A firm that rents out robot cells needs a floor track: a straight seventh axis that carries an industrial robot between work stations. Each hire ends with the track on a truck and then on another customer's floor, with new fitters and a different robot program. It gets knocked, run hard and seldom cleaned. A fitter must reach the drive with the cell still standing, and restore the axis zero after a motor change without measuring the cell again. If control fails at full speed and full load, the carriage must stop on the track without breaking anything.

The maker is a machine builder with cutting, forming, welding, machining, heat treatment and painting, and with suppliers of castings, mouldings, extrusions, gears, motion parts and cabling.

| Need | Target or limit |
|---|---|
| Volume | 120 a year |
| Robot, tool and work | 1,000 kg |
| Tilting moment at the robot's base | 6 kN·m, any direction |
| Stroke | 2,160 mm |
| Speed; acceleration | 1 m/s; 2 m/s² |
| Duty | 10 full strokes a minute, two shifts |
| Return to a taught point | within 0.2 mm |
| Supply | 380 V three-phase, 3 kW drive |
| Floor space | 4,200 x 1,750 mm at most |
| Height | robot's base 560 mm at most, all else 650 mm |
| Mass without robot | 1,250 kg at most |
| Floor | concrete, up to 5 mm out of level |
| Surroundings | indoors, 5 to 40 °C, dust, swarf, coolant splash |
| Electrical standard | IEC 60204-1 |
| Robot's base | four M20 on 395 (along travel) x 485 mm; two 12 mm dowels on a diagonal, 355 x 440 mm apart; leads leave through its middle |
| Robot's lines | power 26 mm thick with a 46 mm plug, feedback 12 mm, air 10 mm |

**Design reasoning**

**What the robot does to the track**

The carriage and drive should weigh about 250 kg, so 1,250 kg moves. The motor's rotor adds inertia worth about 154 kg. Accelerating at 2 m/s² takes 1,404 x 2 = 2.8 kN, plus drag from seals, covers and cables.

The 6 kN·m moment matters more than the weight. With rails 730 mm apart, one rail carries 12.26/2 + 6/0.73 = 14.3 kN. With end blocks 222 mm from the middle, a moment along the travel puts 12.3/6 + 6/(4 x 0.222) = 8.8 kN on one block.

**Rails high, drive beside them**

Two size 35 profile rails carry six preloaded blocks. Two blocks a rail would also work, but a sideways moment would then load each with 7.2 kN instead of 4.8.

A ball screw would sit neatly in the middle. But a 50 mm screw 2.5 m long whirls near 1,400 rpm with one end held stiffly, and a 40 mm lead needs 1,500 rpm. Held stiffly at both ends it reaches about 2,000, which leaves little margin. A rack has no such limit. Between the beams it would push closer to the load's centre, but a fitter would have to strip the covers to reach it. It goes outside the near beam. The price is a lever of 483 mm: at 7 kN peak, each end block takes 7 x 483/(4 x 222) = 3.8 kN sideways.

**A bed that survives moving**

The side beams are S235 hollow section, 250 x 100 x 8 mm. The near one's side must hold the feet's 85 mm gussets and, above them, the 50 mm rack seat. On the same feet, a 150 mm beam would end below the top of that seat. Five cross members tie the beams at 700 mm pitch.

Sawn and laser-cut steel suits 120 beds a year without patterns. The weldment is stress relieved, then both rail seats and the rack seat are milled in one clamping, so they agree with each other however the welds pulled. The rail shoulders face opposite ways, so one of them takes a side load from either side.

Each foot reaches out to two M24 levelling screws with an M16 hold-down between them. The 200 x 20 mm foot plate alone would droop 14,300 x 120³/(3 x 210,000 x 133,333) = 0.29 mm at the screws, hence the gussets. With 20 kN of hold-down, the screw tips would press on bare concrete with at least 34,300/817 = 42 MPa. A 250 x 160 x 20 mm floor plate on grout takes the hold-down's pull itself and presses with 14,300/40,000 = 0.4 MPa on average. The hold-down has 17 mm of thread in the plate, which leaves 3 mm of levelling either way.

Studs fixed in the concrete would stand up to 46 mm out of the floor once the track has gone, and trip people. So each anchor is a bonded sleeve that ends flush with the concrete, and its stud is unscrewed with a key and leaves with the track. The floor plates' M16 sleeves are 22 mm thick and 115 mm deep. A single cone of concrete that deep holds 3.14 x 115² x 1 = 41,500 N at 1 MPa of tension, twice the 20 kN at which a foot lifts. The resin round a plate's four sleeves then sees 20,000/(4 x 3.14 x 22 x 115) = 0.6 MPa on average. The tray's M12 sleeves hold only the tray and the chain.

**Motor, reducer and mesh**

The pinion has 20 teeth at 10 mm pitch, so it runs 200 mm a turn. At 1 m/s it turns at 300 rpm, and through 10:1 the motor turns at 3,000. The 3 kW servo gives 9.5 N·m, 24 at peak: 9.5 x 10 x 0.94/0.0318 = 2.8 kN rated, and 7 kN at peak. Accelerating uses the rated thrust and drag takes some of the peak. With about 1 s of ramps in 6 s, the mean for heating is 2.8 x √(1/6) = 1.1 kN before drag.

An upright motor on an in-line reducer would reach at least 260 + 110 + 299 = 669 mm, over the limit. A right-angle reducer lays the motor along the travel.

The reducer stands on its own C45 plate, clamped under a welded shelf. Push and pull screws move the plate 5 mm either way to set the mesh. The racks are ground, helical and hardened, for the 0.2 mm. They hang on the underside of two bars, where swarf can't settle on them. Each rack is clamped by 13 M8 screws, 13 x 16 x 0.1 = 20.8 kN of grip. One dowel beside the joint sets it along its bar. A felt pinion oils the teeth, and a pump feeds it and the six blocks.

**Stopping a runaway**

A switch 120 mm before each end of the stroke limits the axis to 0.25 m/s. A limit switch follows 12 mm past the end, and hydraulic buffers 18 mm after that. At full speed, the carriage brings 625 J, the rotor 77 J and the motor's thrust 7,000 x 0.0485 = 340 J. Two buffers take 1,480 J against these 1,042. Each pushes with about 13.5 kN, which bends its post to 13,500 x 50/(60 x 25²/6) = 108 MPa.

The buffers decelerate the carriage at (27 - 7)/1.404 = 14.2 m/s², and the rotor raises the rack force to 7 + 0.154 x 14.2 = 9.2 kN. The bed is pushed along the floor with 27 - 9.2 = 17.8 kN. Ten hold-downs at 20 kN and a friction of 0.1 resist 20 kN.

**The carriage**

A 30 mm S235 plate carries four pads for the robot and, below, six spacers for the blocks. Spacers and pads are welded on, stress relieved and then milled. The 185 mm middle hole passes the robot's leads to sockets in a pan below.

**Covers and cables**

Pleated covers with overlapping scales close the bed on both sides of the carriage. Most sheet parts are DC01, laser-cut, bent where needed and powder coated, which needs no dies of their own.

The cable chain stands upright in a tray beside the track. Laid on its side, even at its tightest radius of 174 mm, it would be 2 x 174 + 70 = 418 mm wide instead of 140, and the track 1,828 mm. Its fixed end is near mid-stroke, which keeps the chain short. Seven lines run in it: robot power, feedback and air, motor, encoder, pump and earth. All but the earth, which is bolted, have their own sockets in the tray's end, and no plug fits another's. The switches' lead joins there from the bed.

**Building and service**

Floor sleeves and plates come first, then the bed, levelled and pulled down. Rails, racks, switches and blocks follow, then the carriage, stops and drive. Tray, chain, hood and covers close it. The hood's front is a door with four screws: mesh, felt and motor plugs are reached with the cables in place. A pointer on the carriage over an engraved block on the beam marks zero.

**Check against the brief**

- Volume: met; nothing needs dedicated moulds or dies.
- 1,000 kg and 6 kN·m: met in bending against S235's 235 MPa, with 14,300 x 122.5/(570 x 30²/6) = 20.5 MPa in the plate and 14,300 x 700/(4 x 304,000) = 8 MPa in a beam between feet; not shown in the beams' top wall; guide life to be tested.
- Stroke: met, 2,160 mm.
- Speed: met between the ramps in the middle 1,920 mm. The last 120 mm at each end run at 0.25 m/s for safety; they could never run at 1 m/s, as braking from it at 2 m/s² takes 1²/(2 x 2) = 0.25 m. A full stroke then takes about 3.3 s instead of 2.7, within the duty's 6 s.
- Acceleration: met, 2.8 kN plus drag against 7 kN.
- Duty: met for motor heating, 1.1 kN plus drag against 2.8 kN; wear to be tested.
- Return within 0.2 mm: to be tested.
- Supply: met, 380 V and 3 kW.
- Floor space: met, 3,722 x 1,550 mm over the tray supports and floor plates.
- Height: met, 504 mm to the robot's base and 570 mm to the junction box lid.
- Mass: nominally 1,000 kg, estimated at 1,105 kg; to be weighed.
- Floor: met, 6 mm of levelling.
- Surroundings: to be tested.
- IEC 60204-1: to be tested.
- Robot's base: met, M20 on 395 x 485 mm and dowels 355 x 440 mm apart.
- Robot's lines: met in size; missed in the chain, whose stops let the power cable bend to 6.7 diameters and must change; the cable's life there is to be tested.
- Runaway: buffers and posts met by calculation; the reducer sees 9.2 x 31.8 = 293 N·m of its 300, too close for an estimated push, so its supplier must confirm an emergency rating; the robot's tilt on the guides at 14.2 m/s² depends on its height and is to be tested. It exceeds 6 kN·m if the 1,000 kg has its centre more than 6/14.2 = 0.42 m above the base, so guides and bolts must first be worked out for that, or buffers with a longer stroke fitted on a longer bed, as the motor already comes within 8 mm of the right end plate.
- Drive access: met for mesh, felt and plugs; a motor change needs the hood taken off, with the chain's end and the cables loosened first.
- Zero: pointer and mark are there; how closely they repeat by eye is to be tested. The line is 0.3 mm wide against the 0.2 mm wanted, so a fitted gauge pin must be added.
- Moving by truck: open; the model has no lifting points on the bed, which must get them.

**What we accept, and what must still change**

- The rail seats stand on the beams' 8 mm top wall between the webs, not over a web. The wall's bending, also under the stop seats, and the welds' fatigue have yet to be calculated.
- In a runaway, the reducer plate's four M10 clamps hold about 4 x 25 x 0.1 = 10 kN against 9.2, and the push acts 55 mm off their middle, so the plate may slip. The mesh must be checked afterwards, and the shelf needs end stops for the plate. The stop feet may slip too, by up to 1.5 mm: two M12 screws hold each with about 2 x 37 x 0.1 = 7.4 kN against 13.5, so their seats need a shoulder. Neither is drawn yet.
- The chain is laid at a radius of 231 mm but its stops allow 174. The robot's cable must therefore stand 174/26 = 6.7 diameters. Cables for chains commonly need 7.5 or more, and a cracked power cable can give a shock, so before release the chain must get stops that hold the laid radius: 231/26 = 8.9 diameters, at no cost in height. How much play such stops need for the chain still to roll freely has to be worked out with its supplier. The model doesn't have them yet.
- The chain's upper run spans about 1.1 m unsupported at the right end and will sag. Its supplier has to approve that span with the cables in.
- The left cover closes to 233/50 = 4.7 mm a fold, and to 155/50 = 3.1 mm in a runaway, which its supplier must confirm.
- The sleeves of forty floor anchors and six tray anchors stay behind at each site. That is slow for a rental firm, but it holds the track still. The firm has yet to be asked.

design.py (build123d, millimetres) builds the pieces and their assembly, and ends with product, the parts list, where each made piece names the folder of its shop programs. Its other words: bodies: what moves as one, the first standing still; joins: how the copies of a body hold; joints: a tree, each at 0 in the pose drawn; stops: copies that meet at the end of a range; loops: pins that close a linkage; couples: gears, screws, belts and cables; cables: drawn only; order: each copy with the way it comes from, and how far; show: about six seconds of the product at work; stands: false if it is held, hung or bolted down; mounted: what a wall, door or bench holds; limp: a chain's hinge; slings: cloth or cord fast to two bodies; carries: the load of its use; yearly: how many are made in a year; spec: the ratings, loads, sizes and flows of such a product; drives: what moves each axis; tools: tool points with their payload; unit: two parts of one bought reducer or screw. Part 1 of 4:

FILE: design.py
"""Floor track for a robot's seventh axis: welded bed, six-block carriage, rack drive, bellows and outboard cable chain."""
import math
from collections import namedtuple
from functools import cache

from build123d import *

UP, DOWN, RIGHT, LEFT, FAR, NEAR = (0, 0, 1), (0, 0, -1), (1, 0, 0), (-1, 0, 0), (0, 1, 0), (0, -1, 0)
BOTH = (-1, 1)
ON_BASE, HANGING = (Align.CENTER, Align.CENTER, Align.MIN), (Align.CENTER, Align.CENTER, Align.MAX)
PITCH = {4: 0.7, 5: 0.8, 6: 1, 8: 1.25, 10: 1.5, 12: 1.75, 16: 2, 20: 2.5, 24: 3}
TAP_DRILL = {4: 3.3, 5: 4.2, 6: 5, 8: 6.8, 10: 8.5, 12: 10.2, 16: 14, 20: 17.5, 24: 21}
CLEAR = {4: 4.5, 5: 5.5, 6: 6.6, 8: 9, 10: 11, 12: 13.5, 16: 18}
WASHER = {6: (6.4, 12, 1.6), 8: (8.4, 16, 1.6), 10: (10.5, 20, 2), 12: (13, 24, 2.5), 16: (17, 30, 3)}
CLINCH = {5: (6.4, 8.7, 2), 6: (8.7, 11, 4)}  # shank, body, height
Holes = namedtuple("Holes", "d depth way at blind", defaults=[False])  # a pattern: size, depth, direction, mouths

# Travel
BED_L, HOME_X, STROKE, STROKE_X, OVERRUN = 3300, -1100, 2160, -40, 30  # with the right buffers pressed home, the motor is 7 short of the end plate
STROKE_ENDS = {s: STROKE_X + s * STROKE / 2 for s in BOTH}
TRAVEL_ENDS = {s: x + s * OVERRUN - HOME_X for s, x in STROKE_ENDS.items()}
STATIONS = [700 * k for k in range(-2, 3)]

# Feet
GROUT = 5  # bed of grout, laid on site under the floor plates and tray supports
FLOOR_L, FLOOR_W, FLOOR_T, FLOOR_R, FLOOR_Y = 250, 160, 20, 20, 570
FOOT_W, FOOT_T, FOOT_IN, FOOT_OUT, JACK_Y, JACK_X, JACK_L = 200, 20, 295, 580, 545, 45, 110  # the foot runs on under the beam to the cross member, which takes its moment
GUSSET_L, GUSSET_H, GUSSET_T, GUSSET_X, GUSSET_NOSE = 145, 85, 12, 88, 10
FOOT_TAPS = Holes(24, FOOT_T, DOWN, [(s * JACK_X, 0, FOOT_T) for s in BOTH])
FOOT_HOLE = Holes(CLEAR[16], FOOT_T, DOWN, [(0, 0, FOOT_T)])
FLOOR_TAP = Holes(16, FLOOR_T, DOWN, [(0, JACK_Y - FLOOR_Y, FLOOR_T)])
FLOOR_ANCHORS = Holes(CLEAR[16], FLOOR_T, DOWN, [(s * x, y, FLOOR_T) for x, y in ((100, 55), (80, -55)) for s in BOTH])  # the inner pair lies under the foot
FLOOR_STUD_L, TRAY_STUD_L = 46, 25

# Bed
BEAM_W, BEAM_H, BEAM_T, BEAM_R, BEAM_Y, BEAM_LOW = 100, 250, 8, 16, 375, 70
BEAM_Z, BEAM_TOP, BEAM_IN, BEAM_OUT = BEAM_LOW + BEAM_H / 2, BEAM_LOW + BEAM_H, BEAM_Y - BEAM_W / 2, BEAM_Y + BEAM_W / 2
CAP_T, CAP_INSET = 20, 3
BEAM_L = BED_L - 2 * CAP_T
END_BOLT_Y = 350
CAP_TAPS = Holes(16, CAP_T, LEFT, [(CAP_T, END_BOLT_Y - BEAM_Y, s * 65) for s in BOTH])
DATUM_L, DATUM_H, DATUM_T, DATUM_Z = 60, 100, 6, 245  # bright pads by which the bed is lined up
CROSS_W, CROSS_H, CROSS_T, CROSS_R = 100, 150, 6, 12
CROSS_TOP = BEAM_LOW + CROSS_H
CROSS_TAPS = Holes(6, CROSS_T, DOWN, [(0, s * 90, CROSS_H / 2) for s in BOTH])
EARTH_TAP = Holes(6, CROSS_T, DOWN, [(0, -200, CROSS_H / 2)])
LUG_L, LUG_T, TOOTHED_T = 30, 1.5, 0.7  # the paint is masked under each earth lug
LEAD_YS, LEAD_CLIP_T = (205, 215), 2
SENSOR_W, SENSOR_H, SENSOR_YS, SENSOR_PORT_YS, SENSOR_PORT_L = 30, 22, (140, 230), (152, 174, 196, 218), 14  # the switches' plug box
SENSOR_TAPS = Holes(5, CROSS_T, DOWN, [(0, y, CROSS_H / 2) for y in SENSOR_YS])
LEAD_TAP = SENSOR_TAPS._replace(at=SENSOR_TAPS.at[1:])
END_W, END_LOW, END_TOP, END_T, END_R = 960, 60, 492, 12, 4

# Guides: size 35 profile rail, M8 at 80, and square blocks 70 x 55 with M8 on 50 x 50
RAIL_Y, RAIL_L, RAIL_W, RAIL_H, RAIL_BORE, RAIL_BORE_DEPTH, RAIL_CAP_T = 365, 2880, 34, 29, 14, 12, 3.5
RAIL_XS = [40 + 80 * k for k in range(-18, 18)]
SEAT_L, SEAT_W, SEAT_STOCK, SEAT_H, SHOULDER_W = 2890, 50, 25, 21, 7  # the shoulders face opposite ways, so that one of them takes a side load from either side
SEAT_TOP = BEAM_TOP + SEAT_H
RAIL_TAPS = Holes(8, 15, DOWN, [(x, 0, SEAT_H) for x in RAIL_XS], True)
BLOCK_W, BLOCK_H, BLOCK_BODY, BLOCK_CAP, BLOCK_CLEAR, BLOCK_X, BLOCK_GRID, BLOCK_PORT = 70, 55, 80, 14, 9.5, 222, 50, 47
BLOCK_SPOTS = [(k * BLOCK_X, s * RAIL_Y) for s in BOTH for k in (-1, 0, 1)]
BLOCK_TAPS = Holes(8, 12, DOWN, [(a * BLOCK_GRID / 2, b * BLOCK_GRID / 2, BLOCK_H) for a in BOTH for b in BOTH])
SPACER_W, SPACER_H, LIP_W, LIP_H = 70, 54, 10, 6  # welded under the carriage plate; the near three have a lip, the blocks' datum edge
SPACER_HOLES = Holes(CLEAR[8], SPACER_H, DOWN, [(x, y, SPACER_H) for x, y, _ in BLOCK_TAPS.at])

# Stops and switches
# A runaway at 1 m/s brings 625 J in 1250 kg, 77 J in the rotor and the reducer's input, and 340 J from the peak thrust of 7 kN over the buffers' stroke: 1042 J.
# Two buffers take 1480 J; each pushes with 13.5 kN, which is 108 MPa in its post.
BUFFER_D, BUFFER_L, BUFFER_BODY, BUFFER_BUTTON, BUFFER_STROKE, BUFFER_Z = 45, 195, 120, 35, 48.5, 75
RING_D, RING_T = 57, 9.5
STOP_X, STOP_Y, STOP_L, STOP_W, STOP_H, STOP_T, POST_X = 1447, 358, 140, 60, 104, 25, 33  # x from the middle of the stroke
STOP_SEAT_W, STOP_SEAT_T = 42, 20
STOP_HOLES = Holes(CLEAR[12], STOP_T, DOWN, [(x, 0, STOP_T) for x in (15, STOP_L - 15)])
STOP_TAPS = Holes(12, STOP_SEAT_T, DOWN, [(x, 0, STOP_SEAT_T) for x, _, _ in STOP_HOLES.at])
BUFFER_BORE = Holes(BUFFER_D + 0.5, STOP_T, RIGHT, [(POST_X, 0, BUFFER_Z)])
BUFFER_TIP = STROKE / 2 + OVERRUN + BLOCK_X + SPACER_W / 2
# The flag reaches a slow-down switch 120 before each end of the stroke, and a limit switch 12 after it; it covers both until the buffers are pressed home.
# After 20 ms, 7 kN stop 1400 kg from 1 m/s in 120, of the 150 left to the buffers; and from the end zone's 0.25 m/s in 11, of the 18 left.
SLOW_TRIP, LIMIT_TRIP = -120, 12
FLAG_L, FLAG_T, FLAG_Y, FLAG_LEG, FLAG_H = 220, 3, 256, 42, 102
SWITCH_XS = sorted(x + s * (trip + FLAG_L / 2) for s, x in STROKE_ENDS.items() for trip in (SLOW_TRIP, LIMIT_TRIP))
SWITCH_REACH, SWITCH_TOP, SWITCH_D, SWITCH_SETTING = 42, 308, 18, 5
SWITCH_UP, SWITCH_DOWN = 37, 28
ANGLE_W, ANGLE_T, ANGLE_LEG = 60, 3, 62
ANGLE_HOLES = Holes(CLEAR[6], ANGLE_T, FAR, [(s * 18, -ANGLE_T, -45) for s in BOTH])
POINTER_X, POINTER_W, POINTER_T, POINTER_LEG, POINTER_TIP, POINTER_GAP = -262, 24, 3, 64, 20, 3  # x from the carriage's middle
ZERO_L, ZERO_H, ZERO_T, ZERO_X, ZERO_Z = 40, 30, 6, HOME_X + POINTER_X, 277
ZERO_HOLES = Holes(CLEAR[5], ZERO_T, FAR, [(s * 11, -ZERO_T, 5) for s in BOTH])

# Rack and pinion: module 3, helical, 10 pitch; the rack is 29 x 29 with its pitch line at 26
MODULE, RACK_PITCH, PRESSURE, BACKLASH, TEETH, FELT_TEETH = 3, 10, 20, 0.06, 20, 18
HELIX = math.acos(MODULE * math.pi / RACK_PITCH)
FLANK = math.atan(math.tan(math.radians(PRESSURE)) / math.cos(HELIX))
PINION_R, FELT_R = (n * RACK_PITCH / math.tau for n in (TEETH, FELT_TEETH))
RACK_L, RACK_W, RACK_H, RACK_BORE_DEPTH = 1640, 29, 29, 9
RACK_SEAT_L, RACK_SEAT_H, RACK_SEAT_STOCK, RACK_SEAT_T = 2960, 50, 25, 21  # it stands out far enough to be milled from above, with the rail seats
BAR_W, BAR_H, BAR_FLANGE, BAR_TOP, BAR_BORE_DEPTH, BAR_GAP = 40, 40, 30, 225, 11, 1  # the gaps at the joint let the bars be set along the bed
BAR_BACK = -BEAM_OUT - RACK_SEAT_T
RACK_BACK, RACK_TOP = BAR_BACK - BAR_W + RACK_H, BAR_TOP - BAR_FLANGE
PITCH_Y = RACK_BACK - RACK_H + MODULE
BAR_SCREW_XS, BAR_PIN_XS = [57.5 + 100 * k for k in range(15)], [207.5, 1407.5]
RACK_SCREW_XS, RACK_PIN_XS, RACK_HOLE_Y = [70 + 125 * k for k in range(13)], [132.5, 1507.5], 9
RACK_SEAT_TAPS = Holes(10, 13.5, FAR, [(s * x, -RACK_SEAT_T, -BAR_FLANGE / 2) for s in BOTH for x in BAR_SCREW_XS[::s]], True)
RACK_SEAT_PINS = Holes(10, 15, FAR, [(s * x, -RACK_SEAT_T, -BAR_FLANGE / 2) for s in BOTH for x in BAR_PIN_XS[::s]], True)
BAR_HOLES = Holes(CLEAR[10], BAR_W, FAR, [(x, -BAR_W, -BAR_FLANGE / 2) for x in BAR_SCREW_XS])
BAR_BORES = BAR_HOLES._replace(d=18, depth=BAR_BORE_DEPTH)
BAR_PINS = Holes(10, BAR_W, FAR, [(x, -BAR_W, -BAR_FLANGE / 2) for x in BAR_PIN_XS])
RACK_TAPS = Holes(8, 18, UP, [(x, RACK_H - BAR_W - RACK_HOLE_Y, -BAR_FLANGE) for x in RACK_SCREW_XS], True)
RACK_PINS = Holes(8, 18, UP, [(RACK_PIN_XS[0], RACK_H - BAR_W - RACK_HOLE_Y, -BAR_FLANGE)], True)  # one dowel, beside the racks' joint, sets a rack along its bar; the rebate sets it every other way
RACK_STARTS = (-RACK_L, 0)

# Holes in the beams' walls
ZERO_TAPS = Holes(5, BEAM_T, FAR, [(ZERO_X + x, -BEAM_W / 2, ZERO_Z + z - BEAM_Z) for x, _, z in ZERO_HOLES.at])
SWITCH_TAPS = Holes(6, BEAM_T, FAR, [(middle + x, -BEAM_W / 2, SWITCH_TOP + z - BEAM_Z) for middle in SWITCH_XS for x, _, z in ANGLE_HOLES.at])

# Carriage: x from its middle; the plate's own z starts at its underside
DECK_L, DECK_T, DECK_FAR, DECK_NEAR, DECK_TOP, DECK_RELIEF, CABLE_HOLE = 570, 30, 425, -540, 480, 2, 185
DECK_LEAD_IN = (2, 30)  # the near corners guide the hood on
DECK_LOW, LAND_Y = DECK_TOP - DECK_T, -427
PAD_L, PAD_W, PAD_T, PAD_R, PAD_X, PAD_Y, PAD_BOLT = 115, 130, 24, 12, 177.5, 220, (20, 22.5)
PAD_TAP, DOWEL_PAD_TAP = (Holes(20, PAD_T, DOWN, [(s * PAD_BOLT[0], PAD_BOLT[1], PAD_T)]) for s in BOTH)
PAD_PIN = Holes(12, 16, DOWN, [(0, 0, PAD_T)], True)
DECK_SCREWS = Holes(CLEAR[8], DECK_T, DOWN, [(bx + x, by + y, DECK_T) for bx, by in BLOCK_SPOTS for x, y, _ in BLOCK_TAPS.at])
DECK_BORES = DECK_SCREWS._replace(d=14, depth=14)
DECK_RELIEFS = Holes(22, DECK_T, DOWN, [(a * (PAD_X + PAD_BOLT[0]), b * (PAD_Y + PAD_BOLT[1]), DECK_T) for a in BOTH for b in BOTH])
LIFT_TAPS = Holes(12, DECK_T, DOWN, [(a * 140, b * 318, DECK_T) for a in BOTH for b in BOTH])
SPARE_TAPS = Holes(8, DECK_T, DOWN, [(a * x, b * RAIL_Y, DECK_T) for a in BOTH for b in BOTH for x in (100, 124)])
OIL_X, OIL_Y, OIL_L, OIL_W, OIL_H, OIL_PORT_L = -167, 55, 80, 30, 22, 10  # distributor
OIL_PORT_XS = (-24, -8, 8, 24)  # left blocks, inlet, middle blocks, right blocks
OIL_TAPS = Holes(6, DECK_T, DOWN, [(OIL_X + s * 17, OIL_Y, DECK_T) for s in BOTH])
SMALL_TAPS = Holes(6, DECK_T, DOWN, [(x, OIL_Y, DECK_T) for x in (-252, -234, 223, 256)])
OIL_PIPE, BRANCH_Y, PIPE_CLIP_H = 4, 292, 16  # the oil pipes and their clips
TRUNK_TAPS = Holes(5, 11, UP, [(OIL_X, y, 0) for y in (-210, -70, 200)], True)
BRANCH_TAPS = Holes(5, 11, UP, [(a * 90, b * BRANCH_Y, 0) for a in BOTH for b in BOTH], True)
PAN_W, PAN_H, PAN_T, PAN_FLANGE, PAN_YS, PAN_SOCKET_Z = 200, 66, 2, 22, (-107, 135), -32  # under the cable hole, with the robot's sockets
PAN_TAPS = Holes(6, 12, UP, [(s * (PAN_W + PAN_FLANGE + 2) / 2, y, 0) for s in BOTH for y in (-75, 105)], True)
PAN_SOCKETS = {"robot power": -52, "air": 8, "robot feedback": 58}
HOLDER_XS, HOLDER_Y, HOLDER_L, HOLDER_H = (-184, -105), -417, 18, 50  # clamps the robot's lines and the oil feed beside the near rail
HOLDER_LANES = {"robot power": (-158, -32), "air": (-138, -36), "robot feedback": (-125, -36), "oil": (-160, -OIL_H / 2)}
HOLDER_TAPS = Holes(6, 12, UP, [(x, HOLDER_Y, 0) for x in (HOLDER_XS[0] + 7, HOLDER_XS[1] - 7)], True)
DECK_EARTH = Holes(6, 14, UP, [(-240, -515, DECK_RELIEF)], True)
POINTER_TAPS = Holes(6, 12, UP, [(POINTER_X, y, DECK_RELIEF) for y in (-462, -484)], True)
EDGE_X = 275
FRAME_TAPS = Holes(6, 12, DOWN, [(s * EDGE_X, y, DECK_T) for s in BOTH for y in (-405, 0, 405)], True)
FLAG_TAPS = Holes(6, 12, UP, [(s * 70, FLAG_Y - 26, 0) for s in BOTH], True)
SHIELD_T = 2
SHIELD_TAPS = Holes(6, 12, NEAR, [(x, DECK_FAR, 16) for x in (-170, 0, 170)], True)
BOX_W, BOX_H, BOX_LID, BOX_WALL, BOX_X, BOX_Y = 120, 75, 15, 3, -200, -455
BOX_PORT = Holes(25, DECK_T, DOWN, [(BOX_X - 25, BOX_Y, DECK_T)])
BOX_LANES = (-5, 5)
BOX_TAPS = Holes(6, 12, DOWN, [(BOX_X, BOX_Y + s * 42, DECK_T) for s in BOTH], True)
LID_TAPS = Holes(6, 14, DOWN, [(a * 51, b * 51, BOX_H) for a in BOTH for b in BOTH])

# Drive bracket and drive: x from the carriage's middle; the reducer plate hangs under the shelf, whose underside is faced after welding
PINION_X, PINION_Y, FELT_X, FELT_Y = 70, PITCH_Y - PINION_R, -10, PITCH_Y - FELT_R
SHELF_Z, SHELF_T, SHELF_IN, SHELF_OUT, SHELF_XS, SHELF_SLOT, SLOT_END = 260, 15, -432, -632, (-98, 200), (-28, 128), -452
WEB_T, CHEEK_XS, HANGER_T, HANGER_XS, HANGER_OUT = 12, (-80, 182), 20, (-126, 228), -512
WEB_Z = SHELF_Z + SHELF_T
WEB_H = DECK_LOW + DECK_RELIEF - HANGER_T - WEB_Z
CHEEK_IN, CHEEK_FOOT, CHEEK_NOTCH = SHELF_IN - WEB_T, SHELF_OUT + 10, 100
HANGER_SCREW_XS, HANGER_PIN_Y = (-110, 212), -472
HANGER_TAPS = Holes(12, 18, UP, [(x, HANGER_PIN_Y + s * 22, DECK_RELIEF) for x in HANGER_SCREW_XS for s in BOTH], True)
HANGER_PINS = Holes(10, 15, UP, [(x, HANGER_PIN_Y, DECK_RELIEF) for x in HANGER_SCREW_XS], True)
HANGER_HOLES = Holes(CLEAR[12], HANGER_T, UP, [(x, y, 0) for x, y, _ in HANGER_TAPS.at])
HANGER_REAMED = Holes(10, HANGER_T, UP, [(x, y, 0) for x, y, _ in HANGER_PINS.at])
MOUNT_T, MOUNT_XS, MOUNT_YS, MESH_TRAVEL = 15, (-66, 168), (-590, -456), 5
MOUNT_Z = SHELF_Z - MOUNT_T
CLAMP_TAPS = Holes(10, SHELF_T, UP, [(x, y, 0) for x in (-50, 152) for y in (-510, -566)])
PILOT_D, PILOT_L, OUTPUT_D, OUTPUT_L, OUTPUT_PCD, RATIO, CUBE = 90, 30, 32, 58, 120, 10, 110  # reducer output: pilot 90, shaft 32, M8 on 120
MOTOR_FLANGE, MOTOR_PILOT, MOTOR_PCD, MOTOR_SHAFT, MOTOR_D, MOTOR_L = 130, 110, 145, 24, 115, 299  # 130 servo flange: pilot 110, M8 on 145, shaft 24
MOTOR_FLANGE_T, PLUG_L, PLUG_GRIP = 14, 70, 12
MOTOR_SOCKETS = Holes(23, 18, RIGHT, [(4, -95, z) for z in (24, -24)])  # keyed M23 x 1 for power and encoder; they point into the free room behind the hood's door
HUB_SCREW_X, HUB_SCREW_Y, HUB_SCREW_Z, HUB_SLIT, NECK_D = -32, -6, -18.5, 1.5, 90  # the reducer's input clamps the motor's shaft
HUB_TAP = Holes(6, 12, FAR, [(HUB_SCREW_X, HUB_SLIT / 2, HUB_SCREW_Z)])
SHRINK = 0.04  # the pinion is shrunk on: 75 MPa carry 1000 N m by friction, against 223 at the peak; the key is a safeguard
REDUCER_Z, MOTOR_RISE, MOTOR_X = SHELF_Z, 90, 225
MOTOR_Z, INPUT_REACH = REDUCER_Z + MOTOR_RISE, MOTOR_X - PINION_X
OUTPUT_SPOTS, MOTOR_SPOTS = ([(a * d / math.sqrt(8), b * d / math.sqrt(8)) for a in BOTH for b in BOTH] for d in (OUTPUT_PCD, MOTOR_PCD))
OUTPUT_TAPS = Holes(8, 12, UP, [(x, y, 0) for x, y in OUTPUT_SPOTS])
INPUT_TAPS = Holes(8, 20, LEFT, [(INPUT_REACH, y, MOTOR_RISE + z) for y, z in MOTOR_SPOTS])
SHAFT_TAP = Holes(10, 24, UP, [(0, 0, -PILOT_L - OUTPUT_L)])
HUB_ACCESS = Holes(12, NECK_D / 2, FAR, [(INPUT_REACH + HUB_SCREW_X, -NECK_D / 2, MOTOR_RISE + HUB_SCREW_Z)])
MOUNT_HOLES = Holes(CLEAR[8], MOUNT_T, UP, [(PINION_X + x, PINION_Y + y, 0) for x, y in OUTPUT_SPOTS])
AXLE_SEAT = Holes(12, MOUNT_T, UP, [(FELT_X, FELT_Y, 0)])
ADJUST_W, ADJUST_Y, ADJUST_XS, PUSH_L = 20, -610, (-62, 164), 40
ADJUST_TAPS = Holes(8, SHELF_T, UP, [(x, ADJUST_Y, 0) for x in (-48, 150)])
ADJUST_HOLES = Holes(CLEAR[8], ADJUST_W, UP, [(x, 0, 0) for x, _, _ in ADJUST_TAPS.at])
PULL_TAP = Holes(8, 17, FAR, [(20, MOUNT_YS[0], MOUNT_T / 2)], True)
PULL_HOLE = Holes(CLEAR[8], ADJUST_W, FAR, [(x, -ADJUST_W / 2, ADJUST_W - z) for x, _, z in PULL_TAP.at])
PUSH_TAPS = Holes(8, ADJUST_W, FAR, [(x, -ADJUST_W / 2, ADJUST_W - MOUNT_T / 2) for x in (-15, 100)])
GEAR_Z, HUB_D, KEY_Z = RACK_TOP - RACK_W - 2, 48, -60
OUTPUT_KEY = Location(Plane((OUTPUT_D / 2 - 5, 0, KEY_Z), x_dir=UP, z_dir=RIGHT))
MOTOR_KEY = Location((-27, 0, MOTOR_SHAFT / 2 - 4))
RETAINER_D, RETAINER_T, RETAINER_SINK = 42, 8, 22.6
AXLE_D, AXLE_COLLAR, AXLE_STEM, AXLE_THREAD, AXLE_NECK, AXLE_JOURNAL = 11.95, 20, 32, 19, 51.5, 30
AXLE_BORE, AXLE_BORE_DEPTH, AXLE_TAP_DEPTH, AXLE_PORT_Z, AXLE_FEED_Z = 5, 47, 12, -40, -63
AXLE_END = -AXLE_NECK - AXLE_JOURNAL
AXLE_TAP = Holes(6, AXLE_TAP_DEPTH, UP, [(0, 0, AXLE_END)])
AXLE_PORT = Holes(6, 7, FAR, [(0, -AXLE_COLLAR / 2, AXLE_PORT_Z)])
AXLE_FEED = Holes(3, AXLE_D / 2, NEAR, [(0, AXLE_D / 2, AXLE_FEED_Z)])
GUARD_T, GUARD_LOW, GUARD_GAP, GUARD_TOE_Y = 1.5, 152.5, 4, -470  # no gap round the pinions reaches 12
GUARD_PORT = Holes(8, GUARD_T, NEAR, [(FELT_X, SHELF_OUT, MOUNT_Z + AXLE_PORT_Z)])
GUARD_TAPS = Holes(6, 12, FAR, [(x, SHELF_OUT, SHELF_T / 2) for x in (-80, 182)], True)
PUMP_L, PUMP_W, PUMP_H, PUMP_Y, PUMP_Z, PUMP_PORT_L = 80, 90, 200, -735, 235, 12
PUMP_PORTS = {"feed": (20, 180), "felt": (20, 70), "plug": (-20, 140)}

# Hood: x from the carriage's middle, z from its top
HOOD_T, HOOD_IN, HOOD_OUT, HOOD_H, HOOD_LIP = 3, -516, -875, 355, 18
HOOD_L = DECK_L + 2 * HOOD_T
HOOD_TAPS = Holes(6, 12, DOWN, [(x, -528, DECK_T - HOOD_T) for x in (-EDGE_X, -92, 92, EDGE_X)], True)
LEFT_EAR_TAPS, RIGHT_EAR_TAPS = (Holes(6, 12, (-s, 0, 0), [(s * DECK_L / 2, y, 15) for y in (-448, -500)], True) for s in BOTH)
UNDER_TAPS = [FLAG_TAPS, PAN_TAPS, HOLDER_TAPS, POINTER_TAPS, DECK_EARTH, TRUNK_TAPS, BRANCH_TAPS, HANGER_TAPS]
DECK_TAPS = [LIFT_TAPS, SPARE_TAPS, OIL_TAPS, SMALL_TAPS, FRAME_TAPS, BOX_TAPS, HOOD_TAPS, SHIELD_TAPS, LEFT_EAR_TAPS, RIGHT_EAR_TAPS, *UNDER_TAPS]
FILLER_NOTCH, MOTOR_NOTCH = (70, 90), (-586, -200, -29)
WALL_FOOT = [(-590, -HOOD_H), (-570, -330), (-494, -330), (-494, -248), (SHELF_IN, -248)]  # clears the feet and the rack bar
ZERO_NOTCH = [(-442, -248), (-442, -175), (SHELF_IN, -175)]  # passes the zero block
WALL_FRONT = [(SHELF_IN, -HOOD_T), (HOOD_OUT + HOOD_T, -HOOD_T, HOOD_T), (HOOD_OUT + HOOD_T, -HOOD_LIP), (HOOD_OUT, -HOOD_LIP), (HOOD_OUT, -HOOD_H)]
DOOR_T, DOOR_FLANGE, DOOR_GAP, DOOR_SCREW_Y, DOOR_SCREW_ZS = 2, 30, 1, -857, (-70, -310)  # the front comes off for service
DOOR_NUTS = [Holes(CLINCH[6][0], DOOR_T, (-s, 0, 0), [(s * DECK_L / 2, DOOR_SCREW_Y, z) for z in DOOR_SCREW_ZS]) for s in BOTH]
DOOR_HOLES = Holes(CLEAR[6], HOOD_T, RIGHT, [(0, DOOR_SCREW_Y, z) for z in DOOR_SCREW_ZS])
EAR_HOLES = Holes(CLEAR[6], HOOD_T, RIGHT, [(0, y, z - DECK_T) for _, y, z in LEFT_EAR_TAPS.at])
ENTRY_L, ENTRY_H, ENTRY_Z = 150, 50, -65  # cable entry, which passes the robot's power socket
PUMP_TAPS = Holes(6, 10, LEFT, [(0, a * 30, PUMP_H / 2 + b * 70) for a in BOTH for b in BOTH])

# Bellows: a fabric concertina under overlapping top scales
COVER_W, COVER_LOW, COVER_H, PLEAT, FOLDS = 850, 325, 155, 32, 50
END_FRAME_T, DECK_FRAME_T, DECK_FRAME_LIP, DECK_FRAME_LEG = 8, 2, 25, 29  # the legs run beside the rail seats
END_FRAME_TAPS = Holes(6, END_FRAME_T, LEFT, [(0, y, COVER_H - 16) for y in (-408, -136, 136, 408)] + [(0, s * 408, 55) for s in BOTH])
END_PLATE_HOLES = Holes(CLEAR[6], END_T, LEFT, [(END_T, y, COVER_LOW + z) for _, y, z in END_FRAME_TAPS.at])
DECK_FRAME_X = DECK_L / 2 + 2 * DECK_FRAME_T
LEFT_COVER_L, RIGHT_COVER_L = (BED_L / 2 - END_FRAME_T - DECK_FRAME_X - s * HOME_X for s in BOTH)
SLIDE_W, SLIDE_H, SLIDE_T, SLIDE_TOP, SLIDE_L = 260, 40, 1.5, 365, 1635
TRESTLE_L, TRESTLE_T, TRESTLE_H, TRESTLE_SCREW_Z = 80, 4, 140, SLIDE_TOP - 23
TRESTLE_W = SLIDE_W - 2 * SLIDE_T
TRESTLE_TAPS = [Holes(4, TRESTLE_T, (0, -s, 0), [(a * 20, s * TRESTLE_W / 2, TRESTLE_SCREW_Z - CROSS_TOP) for a in BOTH]) for s in BOTH]
SLIDE_SCREW_XS = [x + a for x in STATIONS for a, _, _ in TRESTLE_TAPS[0].at if x + a > 0]

# Cable chain: pitch 90; its inner bars meet at 30 degrees (radius 175), and it is laid with eight joints to the half turn
CHAIN_Y, LINK, LINK_H, LINK_W, CHEEK, LINK_PIN, LINK_TURN, LINK_LIMIT, LINK_PLAY = -740, 90, 70, 140, 7, 20, 22.5, 30, 0.2
INNER_Y, OUTER_Y = LINK_W / 2 - 1.5 * CHEEK - LINK_PLAY, LINK_W / 2 - CHEEK / 2
LOWER_LINKS, FIXED_PIN_X, FIXED_END_L = 20, 25, 139
FIXED_END_GRIP = 18
TURNS = [0] * LOWER_LINKS + [LINK_TURN] * round(180 / LINK_TURN) + [0]
HEADINGS = [sum(TURNS[:k + 1]) for k in range(len(TURNS))]
TRAY_W, TRAY_H, TRAY_T, TRAY_ENDS = 170, 65, 2, (-1990, 1632)
STOOL_L, STOOL_W, STOOL_TOP, STOOL_H, STOOL_T, STOOL_SLOT, STOOL_SLOT_Y = 100, 320, 190, 36, 4, 70, 47
TRAY_JOINT = sum(TRAY_ENDS) / 2
TRAY_L = TRAY_ENDS[1] - TRAY_JOINT
TRAY_FLOOR = STOOL_H + TRAY_T
TRAY_HOLES = Holes(CLEAR[8], TRAY_T, DOWN, [(x, s * STOOL_SLOT_Y, TRAY_T) for x in (20, TRAY_L - 20) for s in BOTH])
STOOL_ANCHORS = Holes(CLEAR[12], STOOL_T, DOWN, [(0, s * 130, STOOL_T) for s in BOTH])
SPLICE_L, SPLICE_H, SPLICE_T, SPLICE_R, SPLICE_Z = 50, 55, 2, 10, 35  # joins the two trays' walls
SPLICE_HOLES = Holes(CLEAR[6], SPLICE_T, FAR, [(a * 13, -SPLICE_T, b * 15) for a in BOTH for b in BOTH])
CHAIN_Z = TRAY_FLOOR + LINK_H / 2 + 0.1
PINS = [(FIXED_PIN_X - LINK * sum(math.cos(math.radians(a)) for a in HEADINGS[:k]), CHAIN_Y, CHAIN_Z + LINK * sum(math.sin(math.radians(a)) for a in HEADINGS[:k])) for k in range(len(TURNS) + 1)]
TOW_X, TOW_Z = PINS[-1][0] - HOME_X, PINS[-1][2]
FIXED_END_HOLES = Holes(CLEAR[6], LINK_H, DOWN, [(x, s * 62, LINK_H) for x in (60, 120) for s in BOTH])
LANES = {"robot power": (26, 41), "earth": (7, 22.5), "motor": (14, 10), "air": (10, -8), "robot feedback": (12, -22), "encoder": (9, -36), "pump": (7, -47)}  # diameter, place across the chain
GRIP_X, GRIP_L, GRIP_W, GRIP_H = 200, 25, 130, 50  # strain relief behind the chain's fixed end
GRIP_HOLES = Holes(CLEAR[6], GRIP_H, DOWN, [(0, s * 59, GRIP_H) for s in BOTH])
FORK_XS, FORK_W, FORK_T, FORK_THROAT = (-483, -133), 244, 10, -312
FORK_SCREWS = Holes(CLEAR[6], FORK_T, DOWN, [(x, s * 86, FORK_T) for x in (-246, -156) for s in BOTH])
TOW_SCREWS = Holes(CLEAR[6], FORK_T, DOWN, [(x, s * 95, FORK_T) for x in (-445, -348) for s in BOTH])
REST_XS, REST_T, REST_FAR, TOW_T = (-650, -330), 6, 104, 3
REST_TAPS = Holes(6, REST_T, DOWN, [(x, y, 0) for x, y, _ in TOW_SCREWS.at])
SKID_L, SKID_X, SKID_SINK = 140, -570, 13.6
SKID_TAPS = Holes(6, REST_T, DOWN, [(SKID_X + s * 45, 0, 0) for s in BOTH])
DUCT_X, DUCT_W, DUCT_H, DUCT_T, DUCT_LIFT = 166, 150, 62, 1.5, 3
PANEL_T = 2
PANEL_X = TRAY_ENDS[1] - PANEL_T
DUCT_L, DUCT_SCREW_XS, DUCT_SCREW_Z = PANEL_X - DUCT_X, (300, 950, 1500), 78
DUCT_NUTS = Holes(CLINCH[5][0], DUCT_T, FAR, [(x - DUCT_X, -DUCT_T, DUCT_SCREW_Z - TRAY_FLOOR) for x in DUCT_SCREW_XS])
TRAY_EARTHS = Holes(CLEAR[6], TRAY_T, DOWN, [(x - TRAY_JOINT, 26, TRAY_T) for x in (1280, 1330)])
SUPPLY_EARTH = Holes(CLEAR[6], TRAY_T, FAR, [(1600 - TRAY_JOINT, -TRAY_W / 2, 18)])
SIDE_ENTRY_X, SIDE_ENTRY_Z, SIDE_ENTRY_D = 1420, 60, 26

# Bulkhead sockets, each with a closed back and a gland
Socket = namedtuple("Socket", "thread body back af nut")
POWER_SOCKET, M23_SOCKET, M12_SOCKET, AIR_SOCKET = Socket(40, 46, 70, 46, 6), Socket(25, 29, 50, 30, 5), Socket(16, 19, 36, 19, 4), Socket(20, 24, 22, 24, 5)
SOCKET_NOSE, SOCKET_PITCH, AIR_BORE = 22, 1.5, 8
SOCKETS = {"robot power": (POWER_SOCKET, 55, 69), "motor": (M23_SOCKET, 8, 83), "robot feedback": (M23_SOCKET, -25, 55), "air": (AIR_SOCKET, 10, 52),
           "encoder": (M12_SOCKET, -25, 88), "pump": (M12_SOCKET, -55, 88), "switches": (M12_SOCKET, -55, 58)}  # kind, place across the tray, height


# Features that many pieces share

def facing(point, way, back=0):
    """The place of a hole or screw that points along way, drawn back from its mouth."""
    return Plane(Vector(point) - Vector(way) * back, z_dir=-Vector(way)).location


def mouths(holes, back=0):
    return Locations(*[facing(point, holes.way, back) for point in holes.at])


def drilled(holes, d=None, depth=None):
    """Cuts a pattern of plain holes; blind ones end in the drill's point."""
    r, depth = (d or holes.d) / 2, depth or holes.depth
    with mouths(holes):
        Cylinder(r, depth, align=HANGING, mode=Mode.SUBTRACT)
    if holes.blind:
        with mouths(holes, -depth):
            Cone(0, r, r * math.tan(math.radians(31)), align=HANGING, mode=Mode.SUBTRACT)


def tapped(holes):
    """Cuts a pattern of threads; blind ones are drilled two pitches deeper."""
    drilled(holes._replace(blind=False))
    if holes.blind:
        drilled(holes, TAP_DRILL[holes.d], holes.depth + 2 * PITCH[holes.d])


def reamed(holes):
    """Cuts a pattern of dowel holes; blind ones are drilled 1 deeper."""
    drilled(holes._replace(blind=False))
    if holes.blind:
        drilled(holes, holes.d - 0.2, holes.depth + 1)


def slab(xs, ys, zs, mode=Mode.ADD):
    """A block between two values on each axis."""
    with Locations((min(xs), min(ys), min(zs))):
        Box(*(abs(b - a) for a, b in (xs, ys, zs)), align=Align.MIN, mode=mode)


def span(size, middle=0):
    return middle - size / 2, middle + size / 2


def outline(plane, corners):
    """A face through corners (u, v) or (u, v, radius), whichever way round they run."""
    points = [corner[:2] for corner in corners]
    turning = sum(a[0] * b[1] - b[0] * a[1] for a, b in zip(points, points[1:] + points[:1]))
    with BuildSketch(plane) as face:
        Polygon(*(points if turning > 0 else points[::-1]), align=None)
        for u, v, radius in (corner for corner in corners if len(corner) == 3):
            fillet(face.vertices().sort_by_distance((u, v, 0))[0], radius)
    return face.sketch


def folded(plane, middle, t):
    """The section of a sheet whose middle line has square corners, bent at an inside radius of one thickness."""
    points = [Vector(p) for p in middle]
    lefts = [Vector(0, 0, 1).cross((b - a).normalized()) for a, b in zip(points, points[1:])]
    skins = {1: [], -1: []}
    for side, skin in skins.items():
        for point, before, after in zip(points, [Vector(), *lefts], [*lefts, Vector()]):
            corner, turn = point + (before + after) * side * t / 2, before.cross(after).Z * side
            skin.append((corner.X, corner.Y, t if turn > 0 else 2 * t) if turn else (corner.X, corner.Y))
    return outline(plane, skins[1] + skins[-1][::-1])


def arch(plane, outer, inner):
    """The covers' section: an upturned U between two depths under their outside."""
    (a, p), (b, q) = ((COVER_W / 2 - depth, COVER_H - depth) for depth in (outer, inner))
    return outline(plane, [(a, 0), (a, p), (-a, p), (-a, 0), (-b, 0), (-b, q), (b, q), (b, 0)])


def hollow_section(plane, w, h, wall, r):
    with BuildSketch(plane) as section:
        RectangleRounded(w, h, r)
        RectangleRounded(w - 2 * wall, h - 2 * wall, r - wall, mode=Mode.SUBTRACT)
    return section.sketch


def helical_teeth(teeth, play):
    """A left-hand wheel of the rack's width; a tooth points at the rack in the rack's middle plane."""
    r = teeth * RACK_PITCH / math.tau
    base, root, tip, twist = r * math.cos(FLANK), r - 1.25 * MODULE, r + MODULE, math.degrees(math.tan(HELIX) / r)
    involute = lambda a: math.tan(a) - a
    half = lambda radius: (RACK_PITCH / 2 - play) / (2 * r) + involute(FLANK) - involute(math.acos(min(base / radius, 1)))
    first = math.radians(90 + twist * (RACK_TOP - RACK_W / 2 - GEAR_Z))
    spot = lambda k, radius, side: (radius * math.cos(a := first + k * math.tau / teeth + side * half(radius)), radius * math.sin(a))
    radii = [base + (tip - base) * (n / 5) ** 1.5 for n in range(6)]
    with BuildSketch() as wheel:
        with BuildLine():
            for k in range(teeth):
                for side in BOTH:
                    Line(spot(k, root, side), spot(k, base, side))
                    Spline(*[spot(k, radius, side) for radius in radii])
                ThreePointArc(spot(k, tip, -1), spot(k, tip, 0), spot(k, tip, 1))
                ThreePointArc(spot(k, root, 1), spot(k + 0.5, root, 0), spot(k + 1, root, -1))
        make_face()
    return Solid.extrude_linear_with_rotation(wheel.face(), (0, 0, 0), (0, 0, RACK_W), -twist * RACK_W)


def turned(corners, axis=Axis.Z, mode=Mode.ADD):
    """Revolves (radius, height) corners about Z, or (length, radius) corners about X."""
    revolve(outline(Plane.XZ, corners), axis, mode=mode)


# The bed

def make_near_beam():
    with BuildPart() as beam:
        extrude(hollow_section(Plane.YZ, BEAM_W, BEAM_H, BEAM_T, BEAM_R), BEAM_L / 2, both=True)
        tapped(ZERO_TAPS)
    return beam.part


def make_far_beam():
    with BuildPart() as beam:
        extrude(hollow_section(Plane.YZ, BEAM_W, BEAM_H, BEAM_T, BEAM_R), BEAM_L / 2, both=True)
        tapped(SWITCH_TAPS)
    return beam.part


def make_cross_member():
    with BuildPart() as member:
        extrude(hollow_section(Plane.XZ, CROSS_W, CROSS_H, CROSS_T, CROSS_R), BEAM_IN, both=True)
        tapped(CROSS_TAPS)
        tapped(EARTH_TAP)
        tapped(SENSOR_TAPS)
    return member.part


def make_beam_cap():
    with BuildPart() as cap:
        with BuildSketch(Plane.YZ):
            RectangleRounded(BEAM_W - 2 * CAP_INSET, BEAM_H - 2 * CAP_INSET, BEAM_R - CAP_INSET)
        extrude(amount=CAP_T)
        tapped(CAP_TAPS)
    return cap.part


def make_datum_pad():
    with BuildPart() as pad:
        slab(span(DATUM_L), (0, DATUM_T), span(DATUM_H))
    return pad.part


def make_rail_seat():
    inner = -RAIL_W / 2 - SHOULDER_W
    with BuildPart() as seat:
        slab(span(SEAT_L), (inner, inner + SEAT_W), (0, SEAT_STOCK))
        slab(span(SEAT_L), (-RAIL_W / 2, inner + SEAT_W), (SEAT_H, SEAT_STOCK), Mode.SUBTRACT)
        tapped(RAIL_TAPS)
    return seat.part


def make_rack_seat():
    with BuildPart() as seat:
        slab(span(RACK_SEAT_L), (-RACK_SEAT_STOCK, 0), (-RACK_SEAT_H, 0))
        slab(span(RACK_SEAT_L), (-RACK_SEAT_STOCK, -RACK_SEAT_T), (-BAR_H, 0), Mode.SUBTRACT)
        tapped(RACK_SEAT_TAPS)
        drilled(RACK_SEAT_PINS)
    return seat.part


def make_foot():
    inner, outer = FOOT_IN - JACK_Y, FOOT_OUT - JACK_Y
    with BuildPart() as foot:
        extrude(outline(Plane.XY, [(-FOOT_W / 2, inner), (FOOT_W / 2, inner), (FOOT_W / 2, outer, 5), (-FOOT_W / 2, outer, 5)]), FOOT_T)
        drilled(FOOT_HOLE)
        tapped(FOOT_TAPS)
    return foot.part


def make_gusset():
    with BuildPart() as gusset:
        side = outline(Plane.YZ, [(0, 0), (GUSSET_L, 0), (GUSSET_L, GUSSET_NOSE), (GUSSET_NOSE, GUSSET_H), (0, GUSSET_H)])
        extrude(side, GUSSET_T / 2, both=True)
    return gusset.part


def make_floor_plate():
    with BuildPart() as plate:
        with BuildSketch():
            RectangleRounded(FLOOR_L, FLOOR_W, FLOOR_R)
        extrude(amount=FLOOR_T)
        drilled(FLOOR_ANCHORS)
        tapped(FLOOR_TAP)
    return plate.part


def make_end_plate():
    with BuildPart() as plate:
        with BuildSketch(Plane.YZ):
            with Locations((0, (END_LOW + END_TOP) / 2)):
                RectangleRounded(END_W, END_TOP - END_LOW, END_R)
            with Locations(*[(s * END_BOLT_Y, BEAM_Z + z) for s in BOTH for _, _, z in CAP_TAPS.at]):
                Circle(CLEAR[16] / 2, mode=Mode.SUBTRACT)
        extrude(amount=END_T)
        drilled(END_PLATE_HOLES)
    return plate.part


def make_rack_bar():
    with BuildPart() as bar:
        slab((BAR_GAP, RACK_L), (-BAR_W, 0), (-BAR_H, 0))
        slab((0, RACK_L), (-BAR_W, RACK_H - BAR_W), (-BAR_H, -BAR_FLANGE), Mode.SUBTRACT)
        drilled(BAR_HOLES)
        drilled(BAR_BORES)
        reamed(BAR_PINS)
        tapped(RACK_TAPS)
        drilled(RACK_PINS)
    return bar.part


def make_left_rack_bar():
    with BuildPart() as bar:
        add(make_rack_bar())
        mirror(about=Plane.YZ, mode=Mode.REPLACE)
    return bar.part


def make_trestle():
    side, low = (TRESTLE_W - TRESTLE_T) / 2, TRESTLE_T / 2
    with BuildPart() as trestle:
        extrude(folded(Plane.YZ, [(-side, TRESTLE_H), (-side, low), (side, low), (side, TRESTLE_H)], TRESTLE_T), TRESTLE_L / 2, both=True)
        drilled(Holes(CLEAR[6], TRESTLE_T, UP, [(x, y, 0) for x, y, _ in CROSS_TAPS.at]))
        for holes in TRESTLE_TAPS:
            tapped(holes)
    return trestle.part


def make_cover_support():
    """The sheet on which the bellows' stiffeners slide."""
    side, top = (SLIDE_W - SLIDE_T) / 2, -SLIDE_T / 2
    with BuildPart() as sheet:
        extrude(folded(Plane.YZ, [(-side, -SLIDE_H), (-side, top), (side, top), (side, -SLIDE_H)], SLIDE_T), SLIDE_L)
        drilled(Holes(CLEAR[5], SLIDE_W, FAR, [(x, -SLIDE_W / 2, TRESTLE_SCREW_Z - SLIDE_TOP) for x in SLIDE_SCREW_XS]))
    return sheet.part


def make_stop_seat():
    with BuildPart() as seat:
        slab((0, STOP_L), span(STOP_SEAT_W), (0, STOP_SEAT_T))
        tapped(STOP_TAPS)
    return seat.part


def make_stop_foot():
    with BuildPart() as foot:
        slab((0, STOP_L), span(STOP_W), (0, STOP_T))
        drilled(STOP_HOLES)
    return foot.part


def make_stop_post():
    with BuildPart() as post:
        side = outline(Plane.YZ.offset(POST_X), [(-STOP_W / 2, STOP_T), (STOP_W / 2, STOP_T), (STOP_W / 2, STOP_H, 12), (-STOP_W / 2, STOP_H, 12)])
        extrude(side, STOP_T)
        drilled(BUFFER_BORE)
    return post.part


def make_switch_bracket():
    middle = -ANGLE_T / 2
    with BuildPart() as bracket:
        extrude(folded(Plane.YZ, [(middle, -ANGLE_LEG), (middle, middle), (-ANGLE_LEG, middle)], ANGLE_T), ANGLE_W / 2, both=True)
        with BuildSketch(Plane.XZ):
            with Locations(*[(x, z) for x, _, z in ANGLE_HOLES.at]):
                SlotCenterToCenter(2 * SWITCH_SETTING, ANGLE_HOLES.d)
        extrude(amount=ANGLE_T, mode=Mode.SUBTRACT)
        drilled(Holes(SWITCH_D + 0.5, ANGLE_T, DOWN, [(0, -SWITCH_REACH, 0)]))
    return bracket.part


def make_zero_block():
    with BuildPart() as block:
        with BuildSketch(Plane.XZ):
            RectangleRounded(ZERO_L, ZERO_H, 2)
        extrude(amount=ZERO_T)
        drilled(ZERO_HOLES)
        slab(span(0.3), (-ZERO_T, 0.3 - ZERO_T), span(ZERO_H), Mode.SUBTRACT)  # the engraved home mark
    return block.part


# The carriage

def deck_outline():
    half = [(DECK_L / 2 - DECK_LEAD_IN[0], DECK_NEAR), (DECK_L / 2, DECK_NEAR + DECK_LEAD_IN[1]), (DECK_L / 2, DECK_FAR)]
    return outline(Plane.XY, half + [(-x, y) for x, y in half[::-1]])


def make_carriage_plate():
    with BuildPart() as plate:
        extrude(deck_outline(), DECK_T)
        slab(span(DECK_L), (LAND_Y, DECK_NEAR), (0, DECK_RELIEF), Mode.SUBTRACT)
        slab(span(DECK_L), (DECK_NEAR, HOOD_IN), (DECK_T - HOOD_T, DECK_T), Mode.SUBTRACT)
        Hole(CABLE_HOLE / 2)
        for holes in (DECK_SCREWS, DECK_BORES, DECK_RELIEFS, BOX_PORT):
            drilled(holes)
        for holes in DECK_TAPS:
            tapped(holes)
        reamed(HANGER_PINS)
    return plate.part


def make_robot_pad():
    """Robot face: M20 on 395 x 485."""
    with BuildPart() as pad:
        with BuildSketch():
            RectangleRounded(PAD_L, PAD_W, PAD_R)
        extrude(amount=PAD_T)
        tapped(PAD_TAP)
    return pad.part


def make_dowel_pad():
    with BuildPart() as pad:
        with BuildSketch():
            RectangleRounded(PAD_L, PAD_W, PAD_R)
        extrude(amount=PAD_T)
        tapped(DOWEL_PAD_TAP)
        reamed(PAD_PIN)
    return pad.part


def make_block_spacer():
    with BuildPart() as spacer:
        Box(SPACER_W, SPACER_W, SPACER_H, align=ON_BASE)
        drilled(SPACER_HOLES)
    return spacer.part

def make_datum_spacer():
    edge = BLOCK_W / 2
    with BuildPart() as spacer:
        slab(span(SPACER_W), (-edge, edge + LIP_W), (-LIP_H, SPACER_H))
        slab(span(SPACER_W), (-edge, edge), (-LIP_H, 0), Mode.SUBTRACT)
        drilled(SPACER_HOLES)
    return spacer.part


def make_cable_pan():
    """It hangs under the cable hole; its near wall carries the robot's sockets."""
    (near, far), half = PAN_YS, PAN_T / 2
    side, floor, edge, heel = PAN_W / 2 - half, half - PAN_H, PAN_W / 2 + PAN_FLANGE, near + 3 * PAN_T
    with BuildPart() as pan:
        extrude(folded(Plane.XZ.offset(-far), [(-edge, -half), (-side, -half), (-side, floor), (side, floor), (side, -half), (edge, -half)], PAN_T), far - heel)
        extrude(folded(Plane.YZ, [(near + half, -1), (near + half, floor), (heel + 10, floor)], PAN_T), PAN_W / 2 - 3 * PAN_T, both=True)
        drilled(Holes(CLEAR[6], PAN_T, DOWN, PAN_TAPS.at))
        for line, x in PAN_SOCKETS.items():
            drilled(Holes(SOCKETS[line][0].thread + 0.5, PAN_T, FAR, [(x, near, PAN_SOCKET_Z)]))
    return pan.part


def make_pointer():
    """It hangs from the carriage plate, with its tip over the zero block."""
    y, top, tip = -BEAM_OUT - ZERO_T, DECK_RELIEF - POINTER_T / 2, ZERO_Z + ZERO_H / 2 + POINTER_GAP - DECK_LOW
    left, right = span(POINTER_W, POINTER_X)
    with BuildPart() as pointer:
        extrude(folded(Plane.YZ.offset(left), [(y - POINTER_LEG, top), (y, top), (y, tip + POINTER_TIP)], POINTER_T), POINTER_W)
        extrude(outline(Plane.XZ.offset(-y), [(left, tip + POINTER_TIP), (right, tip + POINTER_TIP), (POINTER_X, tip)]), POINTER_T / 2, both=True)
        drilled(Holes(CLEAR[6], POINTER_T, DOWN, POINTER_TAPS.at))
    return pointer.part


def make_switch_flag():
    top, low = -FLAG_T / 2, FLAG_T / 2 - FLAG_H
    with BuildPart() as flag:
        extrude(folded(Plane.YZ, [(FLAG_Y - FLAG_LEG, top), (FLAG_Y, top), (FLAG_Y, low), (FLAG_Y + FLAG_LEG, low)], FLAG_T), FLAG_L / 2, both=True)
        drilled(Holes(CLEAR[6], FLAG_T, DOWN, FLAG_TAPS.at))
    return flag.part


def make_side_shield():
    with BuildPart() as shield:
        with BuildSketch(Plane.XZ):
            with Locations((0, (COVER_LOW + DECK_TOP) / 2 - DECK_LOW)):
                RectangleRounded(DECK_L, DECK_TOP - COVER_LOW, 2)
            with Locations(*[(x, z) for x, _, z in SHIELD_TAPS.at]):
                Circle(CLEAR[6] / 2, mode=Mode.SUBTRACT)
        extrude(amount=-SHIELD_T)
    return shield.part


def make_carriage_frame():
    """The bellows' end frame on the carriage, with a lip that lies on the plate."""
    back, top = DECK_FRAME_X - DECK_FRAME_T / 2, DECK_TOP - COVER_LOW + DECK_FRAME_T / 2
    with BuildPart() as frame:
        extrude(folded(Plane.XZ, [(DECK_FRAME_X - DECK_FRAME_LIP, top), (back, top), (back, 0)], DECK_FRAME_T), COVER_W / 2, both=True)
        slab((DECK_L / 2, DECK_FRAME_X), span(COVER_W - 2 * DECK_FRAME_LEG), (0, COVER_H - PLEAT), Mode.SUBTRACT)
        drilled(Holes(CLEAR[6], DECK_FRAME_T, UP, [(x, y, DECK_TOP - COVER_LOW) for x, y, _ in FRAME_TAPS.at if x > 0]))
    return frame.part


def make_end_frame():
    with BuildPart() as frame:
        extrude(arch(Plane.YZ, 0, PLEAT), -END_FRAME_T)
        tapped(END_FRAME_TAPS)
    return frame.part


# The drive bracket and the drive's own pieces

def make_drive_shelf():
    (x0, x1), (s0, s1) = SHELF_XS, SHELF_SLOT
    with BuildPart() as shelf:
        extrude(outline(Plane.XY, [(x0, SHELF_IN), (x0, SHELF_OUT, 5), (s0, SHELF_OUT, 3), (s0, SLOT_END, 8), (s1, SLOT_END, 8), (s1, SHELF_OUT, 3), (x1, SHELF_OUT, 5), (x1, SHELF_IN)]), SHELF_T)
        tapped(CLAMP_TAPS)
        tapped(ADJUST_TAPS)
        tapped(GUARD_TAPS)
    return shelf.part


def make_drive_wall():
    with BuildPart() as wall:
        slab(SHELF_XS, (-WEB_T, 0), (0, WEB_H))
    return wall.part


def make_left_cheek():
    with BuildPart() as cheek:
        extrude(outline(Plane.YZ, [(CHEEK_IN, 0), (CHEEK_FOOT, 0), (CHEEK_FOOT, 20), (HANGER_OUT, WEB_H), (CHEEK_IN, WEB_H)]), WEB_T / 2, both=True)
    return cheek.part


def make_right_cheek():
    """Notched for the reducer's input neck."""
    neck = MOTOR_Z - WEB_Z
    with BuildPart() as cheek:
        low, high = span(CHEEK_NOTCH, neck)
        side = [(CHEEK_IN, 0), (CHEEK_FOOT, 0), (CHEEK_FOOT, 20), (PINION_Y - 50, low), (PINION_Y + CHEEK_NOTCH / 2, low, 40), (PINION_Y + CHEEK_NOTCH / 2, high, 40), (HANGER_OUT, high), (HANGER_OUT, WEB_H), (CHEEK_IN, WEB_H)]
        extrude(outline(Plane.YZ, side), WEB_T / 2, both=True)
    return cheek.part


def make_drive_hanger():
    with BuildPart() as hanger:
        extrude(outline(Plane.XY, [(x, y, 5) for x, y in zip(HANGER_XS + HANGER_XS[::-1], (HANGER_OUT, HANGER_OUT, SHELF_IN, SHELF_IN))]), HANGER_T)
        drilled(HANGER_HOLES)
        reamed(HANGER_REAMED)
    return hanger.part


def make_reducer_plate():
    (x0, x1), (y0, y1) = MOUNT_XS, MOUNT_YS
    with BuildPart() as plate:
        extrude(outline(Plane.XY, [(x0, y0, 5), (x1, y0, 5), (x1, y1, 5), (x0, y1, 5)]), MOUNT_T)
        with Locations((PINION_X, PINION_Y, MOUNT_T)):
            CounterSinkHole(PILOT_D / 2, PILOT_D / 2 + 0.5, counter_sink_angle=90)
        drilled(MOUNT_HOLES)
        reamed(AXLE_SEAT)
        with BuildSketch():
            with Locations(*CLAMP_TAPS.at):
                SlotCenterToCenter(2 * MESH_TRAVEL, CLEAR[10], rotation=90)
        extrude(amount=MOUNT_T, mode=Mode.SUBTRACT)
        tapped(PULL_TAP)
    return plate.part


def make_adjusting_block():
    with BuildPart() as block:
        slab(ADJUST_XS, span(ADJUST_W), (0, ADJUST_W))
        drilled(ADJUST_HOLES)
        drilled(PULL_HOLE)
        tapped(PUSH_TAPS)
    return block.part


def make_pinion_guard():
    """A pan under both pinions; its ends follow the rack and its bar, and the felt's oil tube plugs in through its front."""
    (x0, x1), half, top = SHELF_XS, GUARD_T / 2, SHELF_Z - 1
    floor, front, heel = GUARD_LOW + half, SHELF_OUT - half, SHELF_OUT + GUARD_T
    with BuildPart() as guard:
        extrude(folded(Plane.XZ.offset(-SHELF_IN), [(x0 + half, top), (x0 + half, floor), (x1 - half, floor), (x1 - half, top)], GUARD_T), SHELF_IN - heel)
        extrude(folded(Plane.YZ.offset(x0 + 3 * GUARD_T), [(front, WEB_Z), (front, floor), (heel + 10, floor)], GUARD_T), x1 - x0 - 6 * GUARD_T)
        slab(SHELF_XS, (GUARD_TOE_Y, SHELF_IN), (GUARD_LOW, BAR_TOP), Mode.SUBTRACT)
        slab(SHELF_XS, (RACK_BACK - RACK_H - GUARD_GAP, SHELF_IN), (RACK_TOP - RACK_W - GUARD_GAP, BAR_TOP + GUARD_GAP), Mode.SUBTRACT)
        drilled(GUARD_PORT)
        drilled(Holes(CLEAR[6], GUARD_T, NEAR, [(x, y, SHELF_Z + z) for x, y, z in GUARD_TAPS.at]))
    return guard.part


def make_pinion_retainer():
    r, bore = RETAINER_D / 2, CLEAR[10] / 2
    with BuildPart() as retainer:
        turned([(RETAINER_SINK / 2, 0), (r - 1, 0), (r, 1), (r, RETAINER_T), (bore, RETAINER_T), (bore, RETAINER_SINK / 2 - bore)])
    return retainer.part


def make_felt_axle():
    """Oil enters at the collar, runs down the bore and leaves inside the felt."""
    r, collar = AXLE_D / 2, AXLE_COLLAR / 2
    with BuildPart() as axle:
        turned([(0, AXLE_END), (r - 0.5, AXLE_END), (r, AXLE_END + 0.5), (r, -AXLE_NECK), (collar, -AXLE_NECK), (collar, 0), (r, 0), (r, AXLE_STEM - 1), (r - 1, AXLE_STEM), (0, AXLE_STEM)])
        drilled(AXLE_TAP._replace(blind=True), AXLE_BORE, AXLE_BORE_DEPTH)
        tapped(AXLE_TAP)
        tapped(AXLE_PORT)
        drilled(AXLE_PORT, TAP_DRILL[6], collar)
        drilled(AXLE_FEED)
    return axle.part


# The hood

def make_hood():
    with BuildPart() as hood:
        extrude(folded(Plane.YZ, [(HOOD_IN, -HOOD_T / 2), (HOOD_OUT + HOOD_T / 2, -HOOD_T / 2), (HOOD_OUT + HOOD_T / 2, -HOOD_LIP)], HOOD_T), HOOD_L / 2, both=True)
        slab((HOOD_L / 2 - FILLER_NOTCH[0], HOOD_L / 2), span(FILLER_NOTCH[1], PUMP_Y), (-HOOD_T, 0), Mode.SUBTRACT)
        drilled(Holes(CLEAR[6], HOOD_T, DOWN, [(x, y, 0) for x, y, _ in HOOD_TAPS.at]))
        drilled(Holes(CLINCH[6][0], HOOD_T, DOWN, [(x, CHAIN_Y + y, 0) for x, y, _ in FORK_SCREWS.at]))
    return hood.part


def make_left_hood_wall():
    with BuildPart() as wall:
        extrude(outline(Plane.YZ, WALL_FRONT + WALL_FOOT[:-1] + ZERO_NOTCH), HOOD_T)
        with BuildSketch(Plane.YZ):
            with Locations((CHAIN_Y, ENTRY_Z)):
                SlotOverall(ENTRY_L, ENTRY_H)
        extrude(amount=HOOD_T, mode=Mode.SUBTRACT)
        drilled(EAR_HOLES)
        drilled(DOOR_HOLES)
    return wall.part
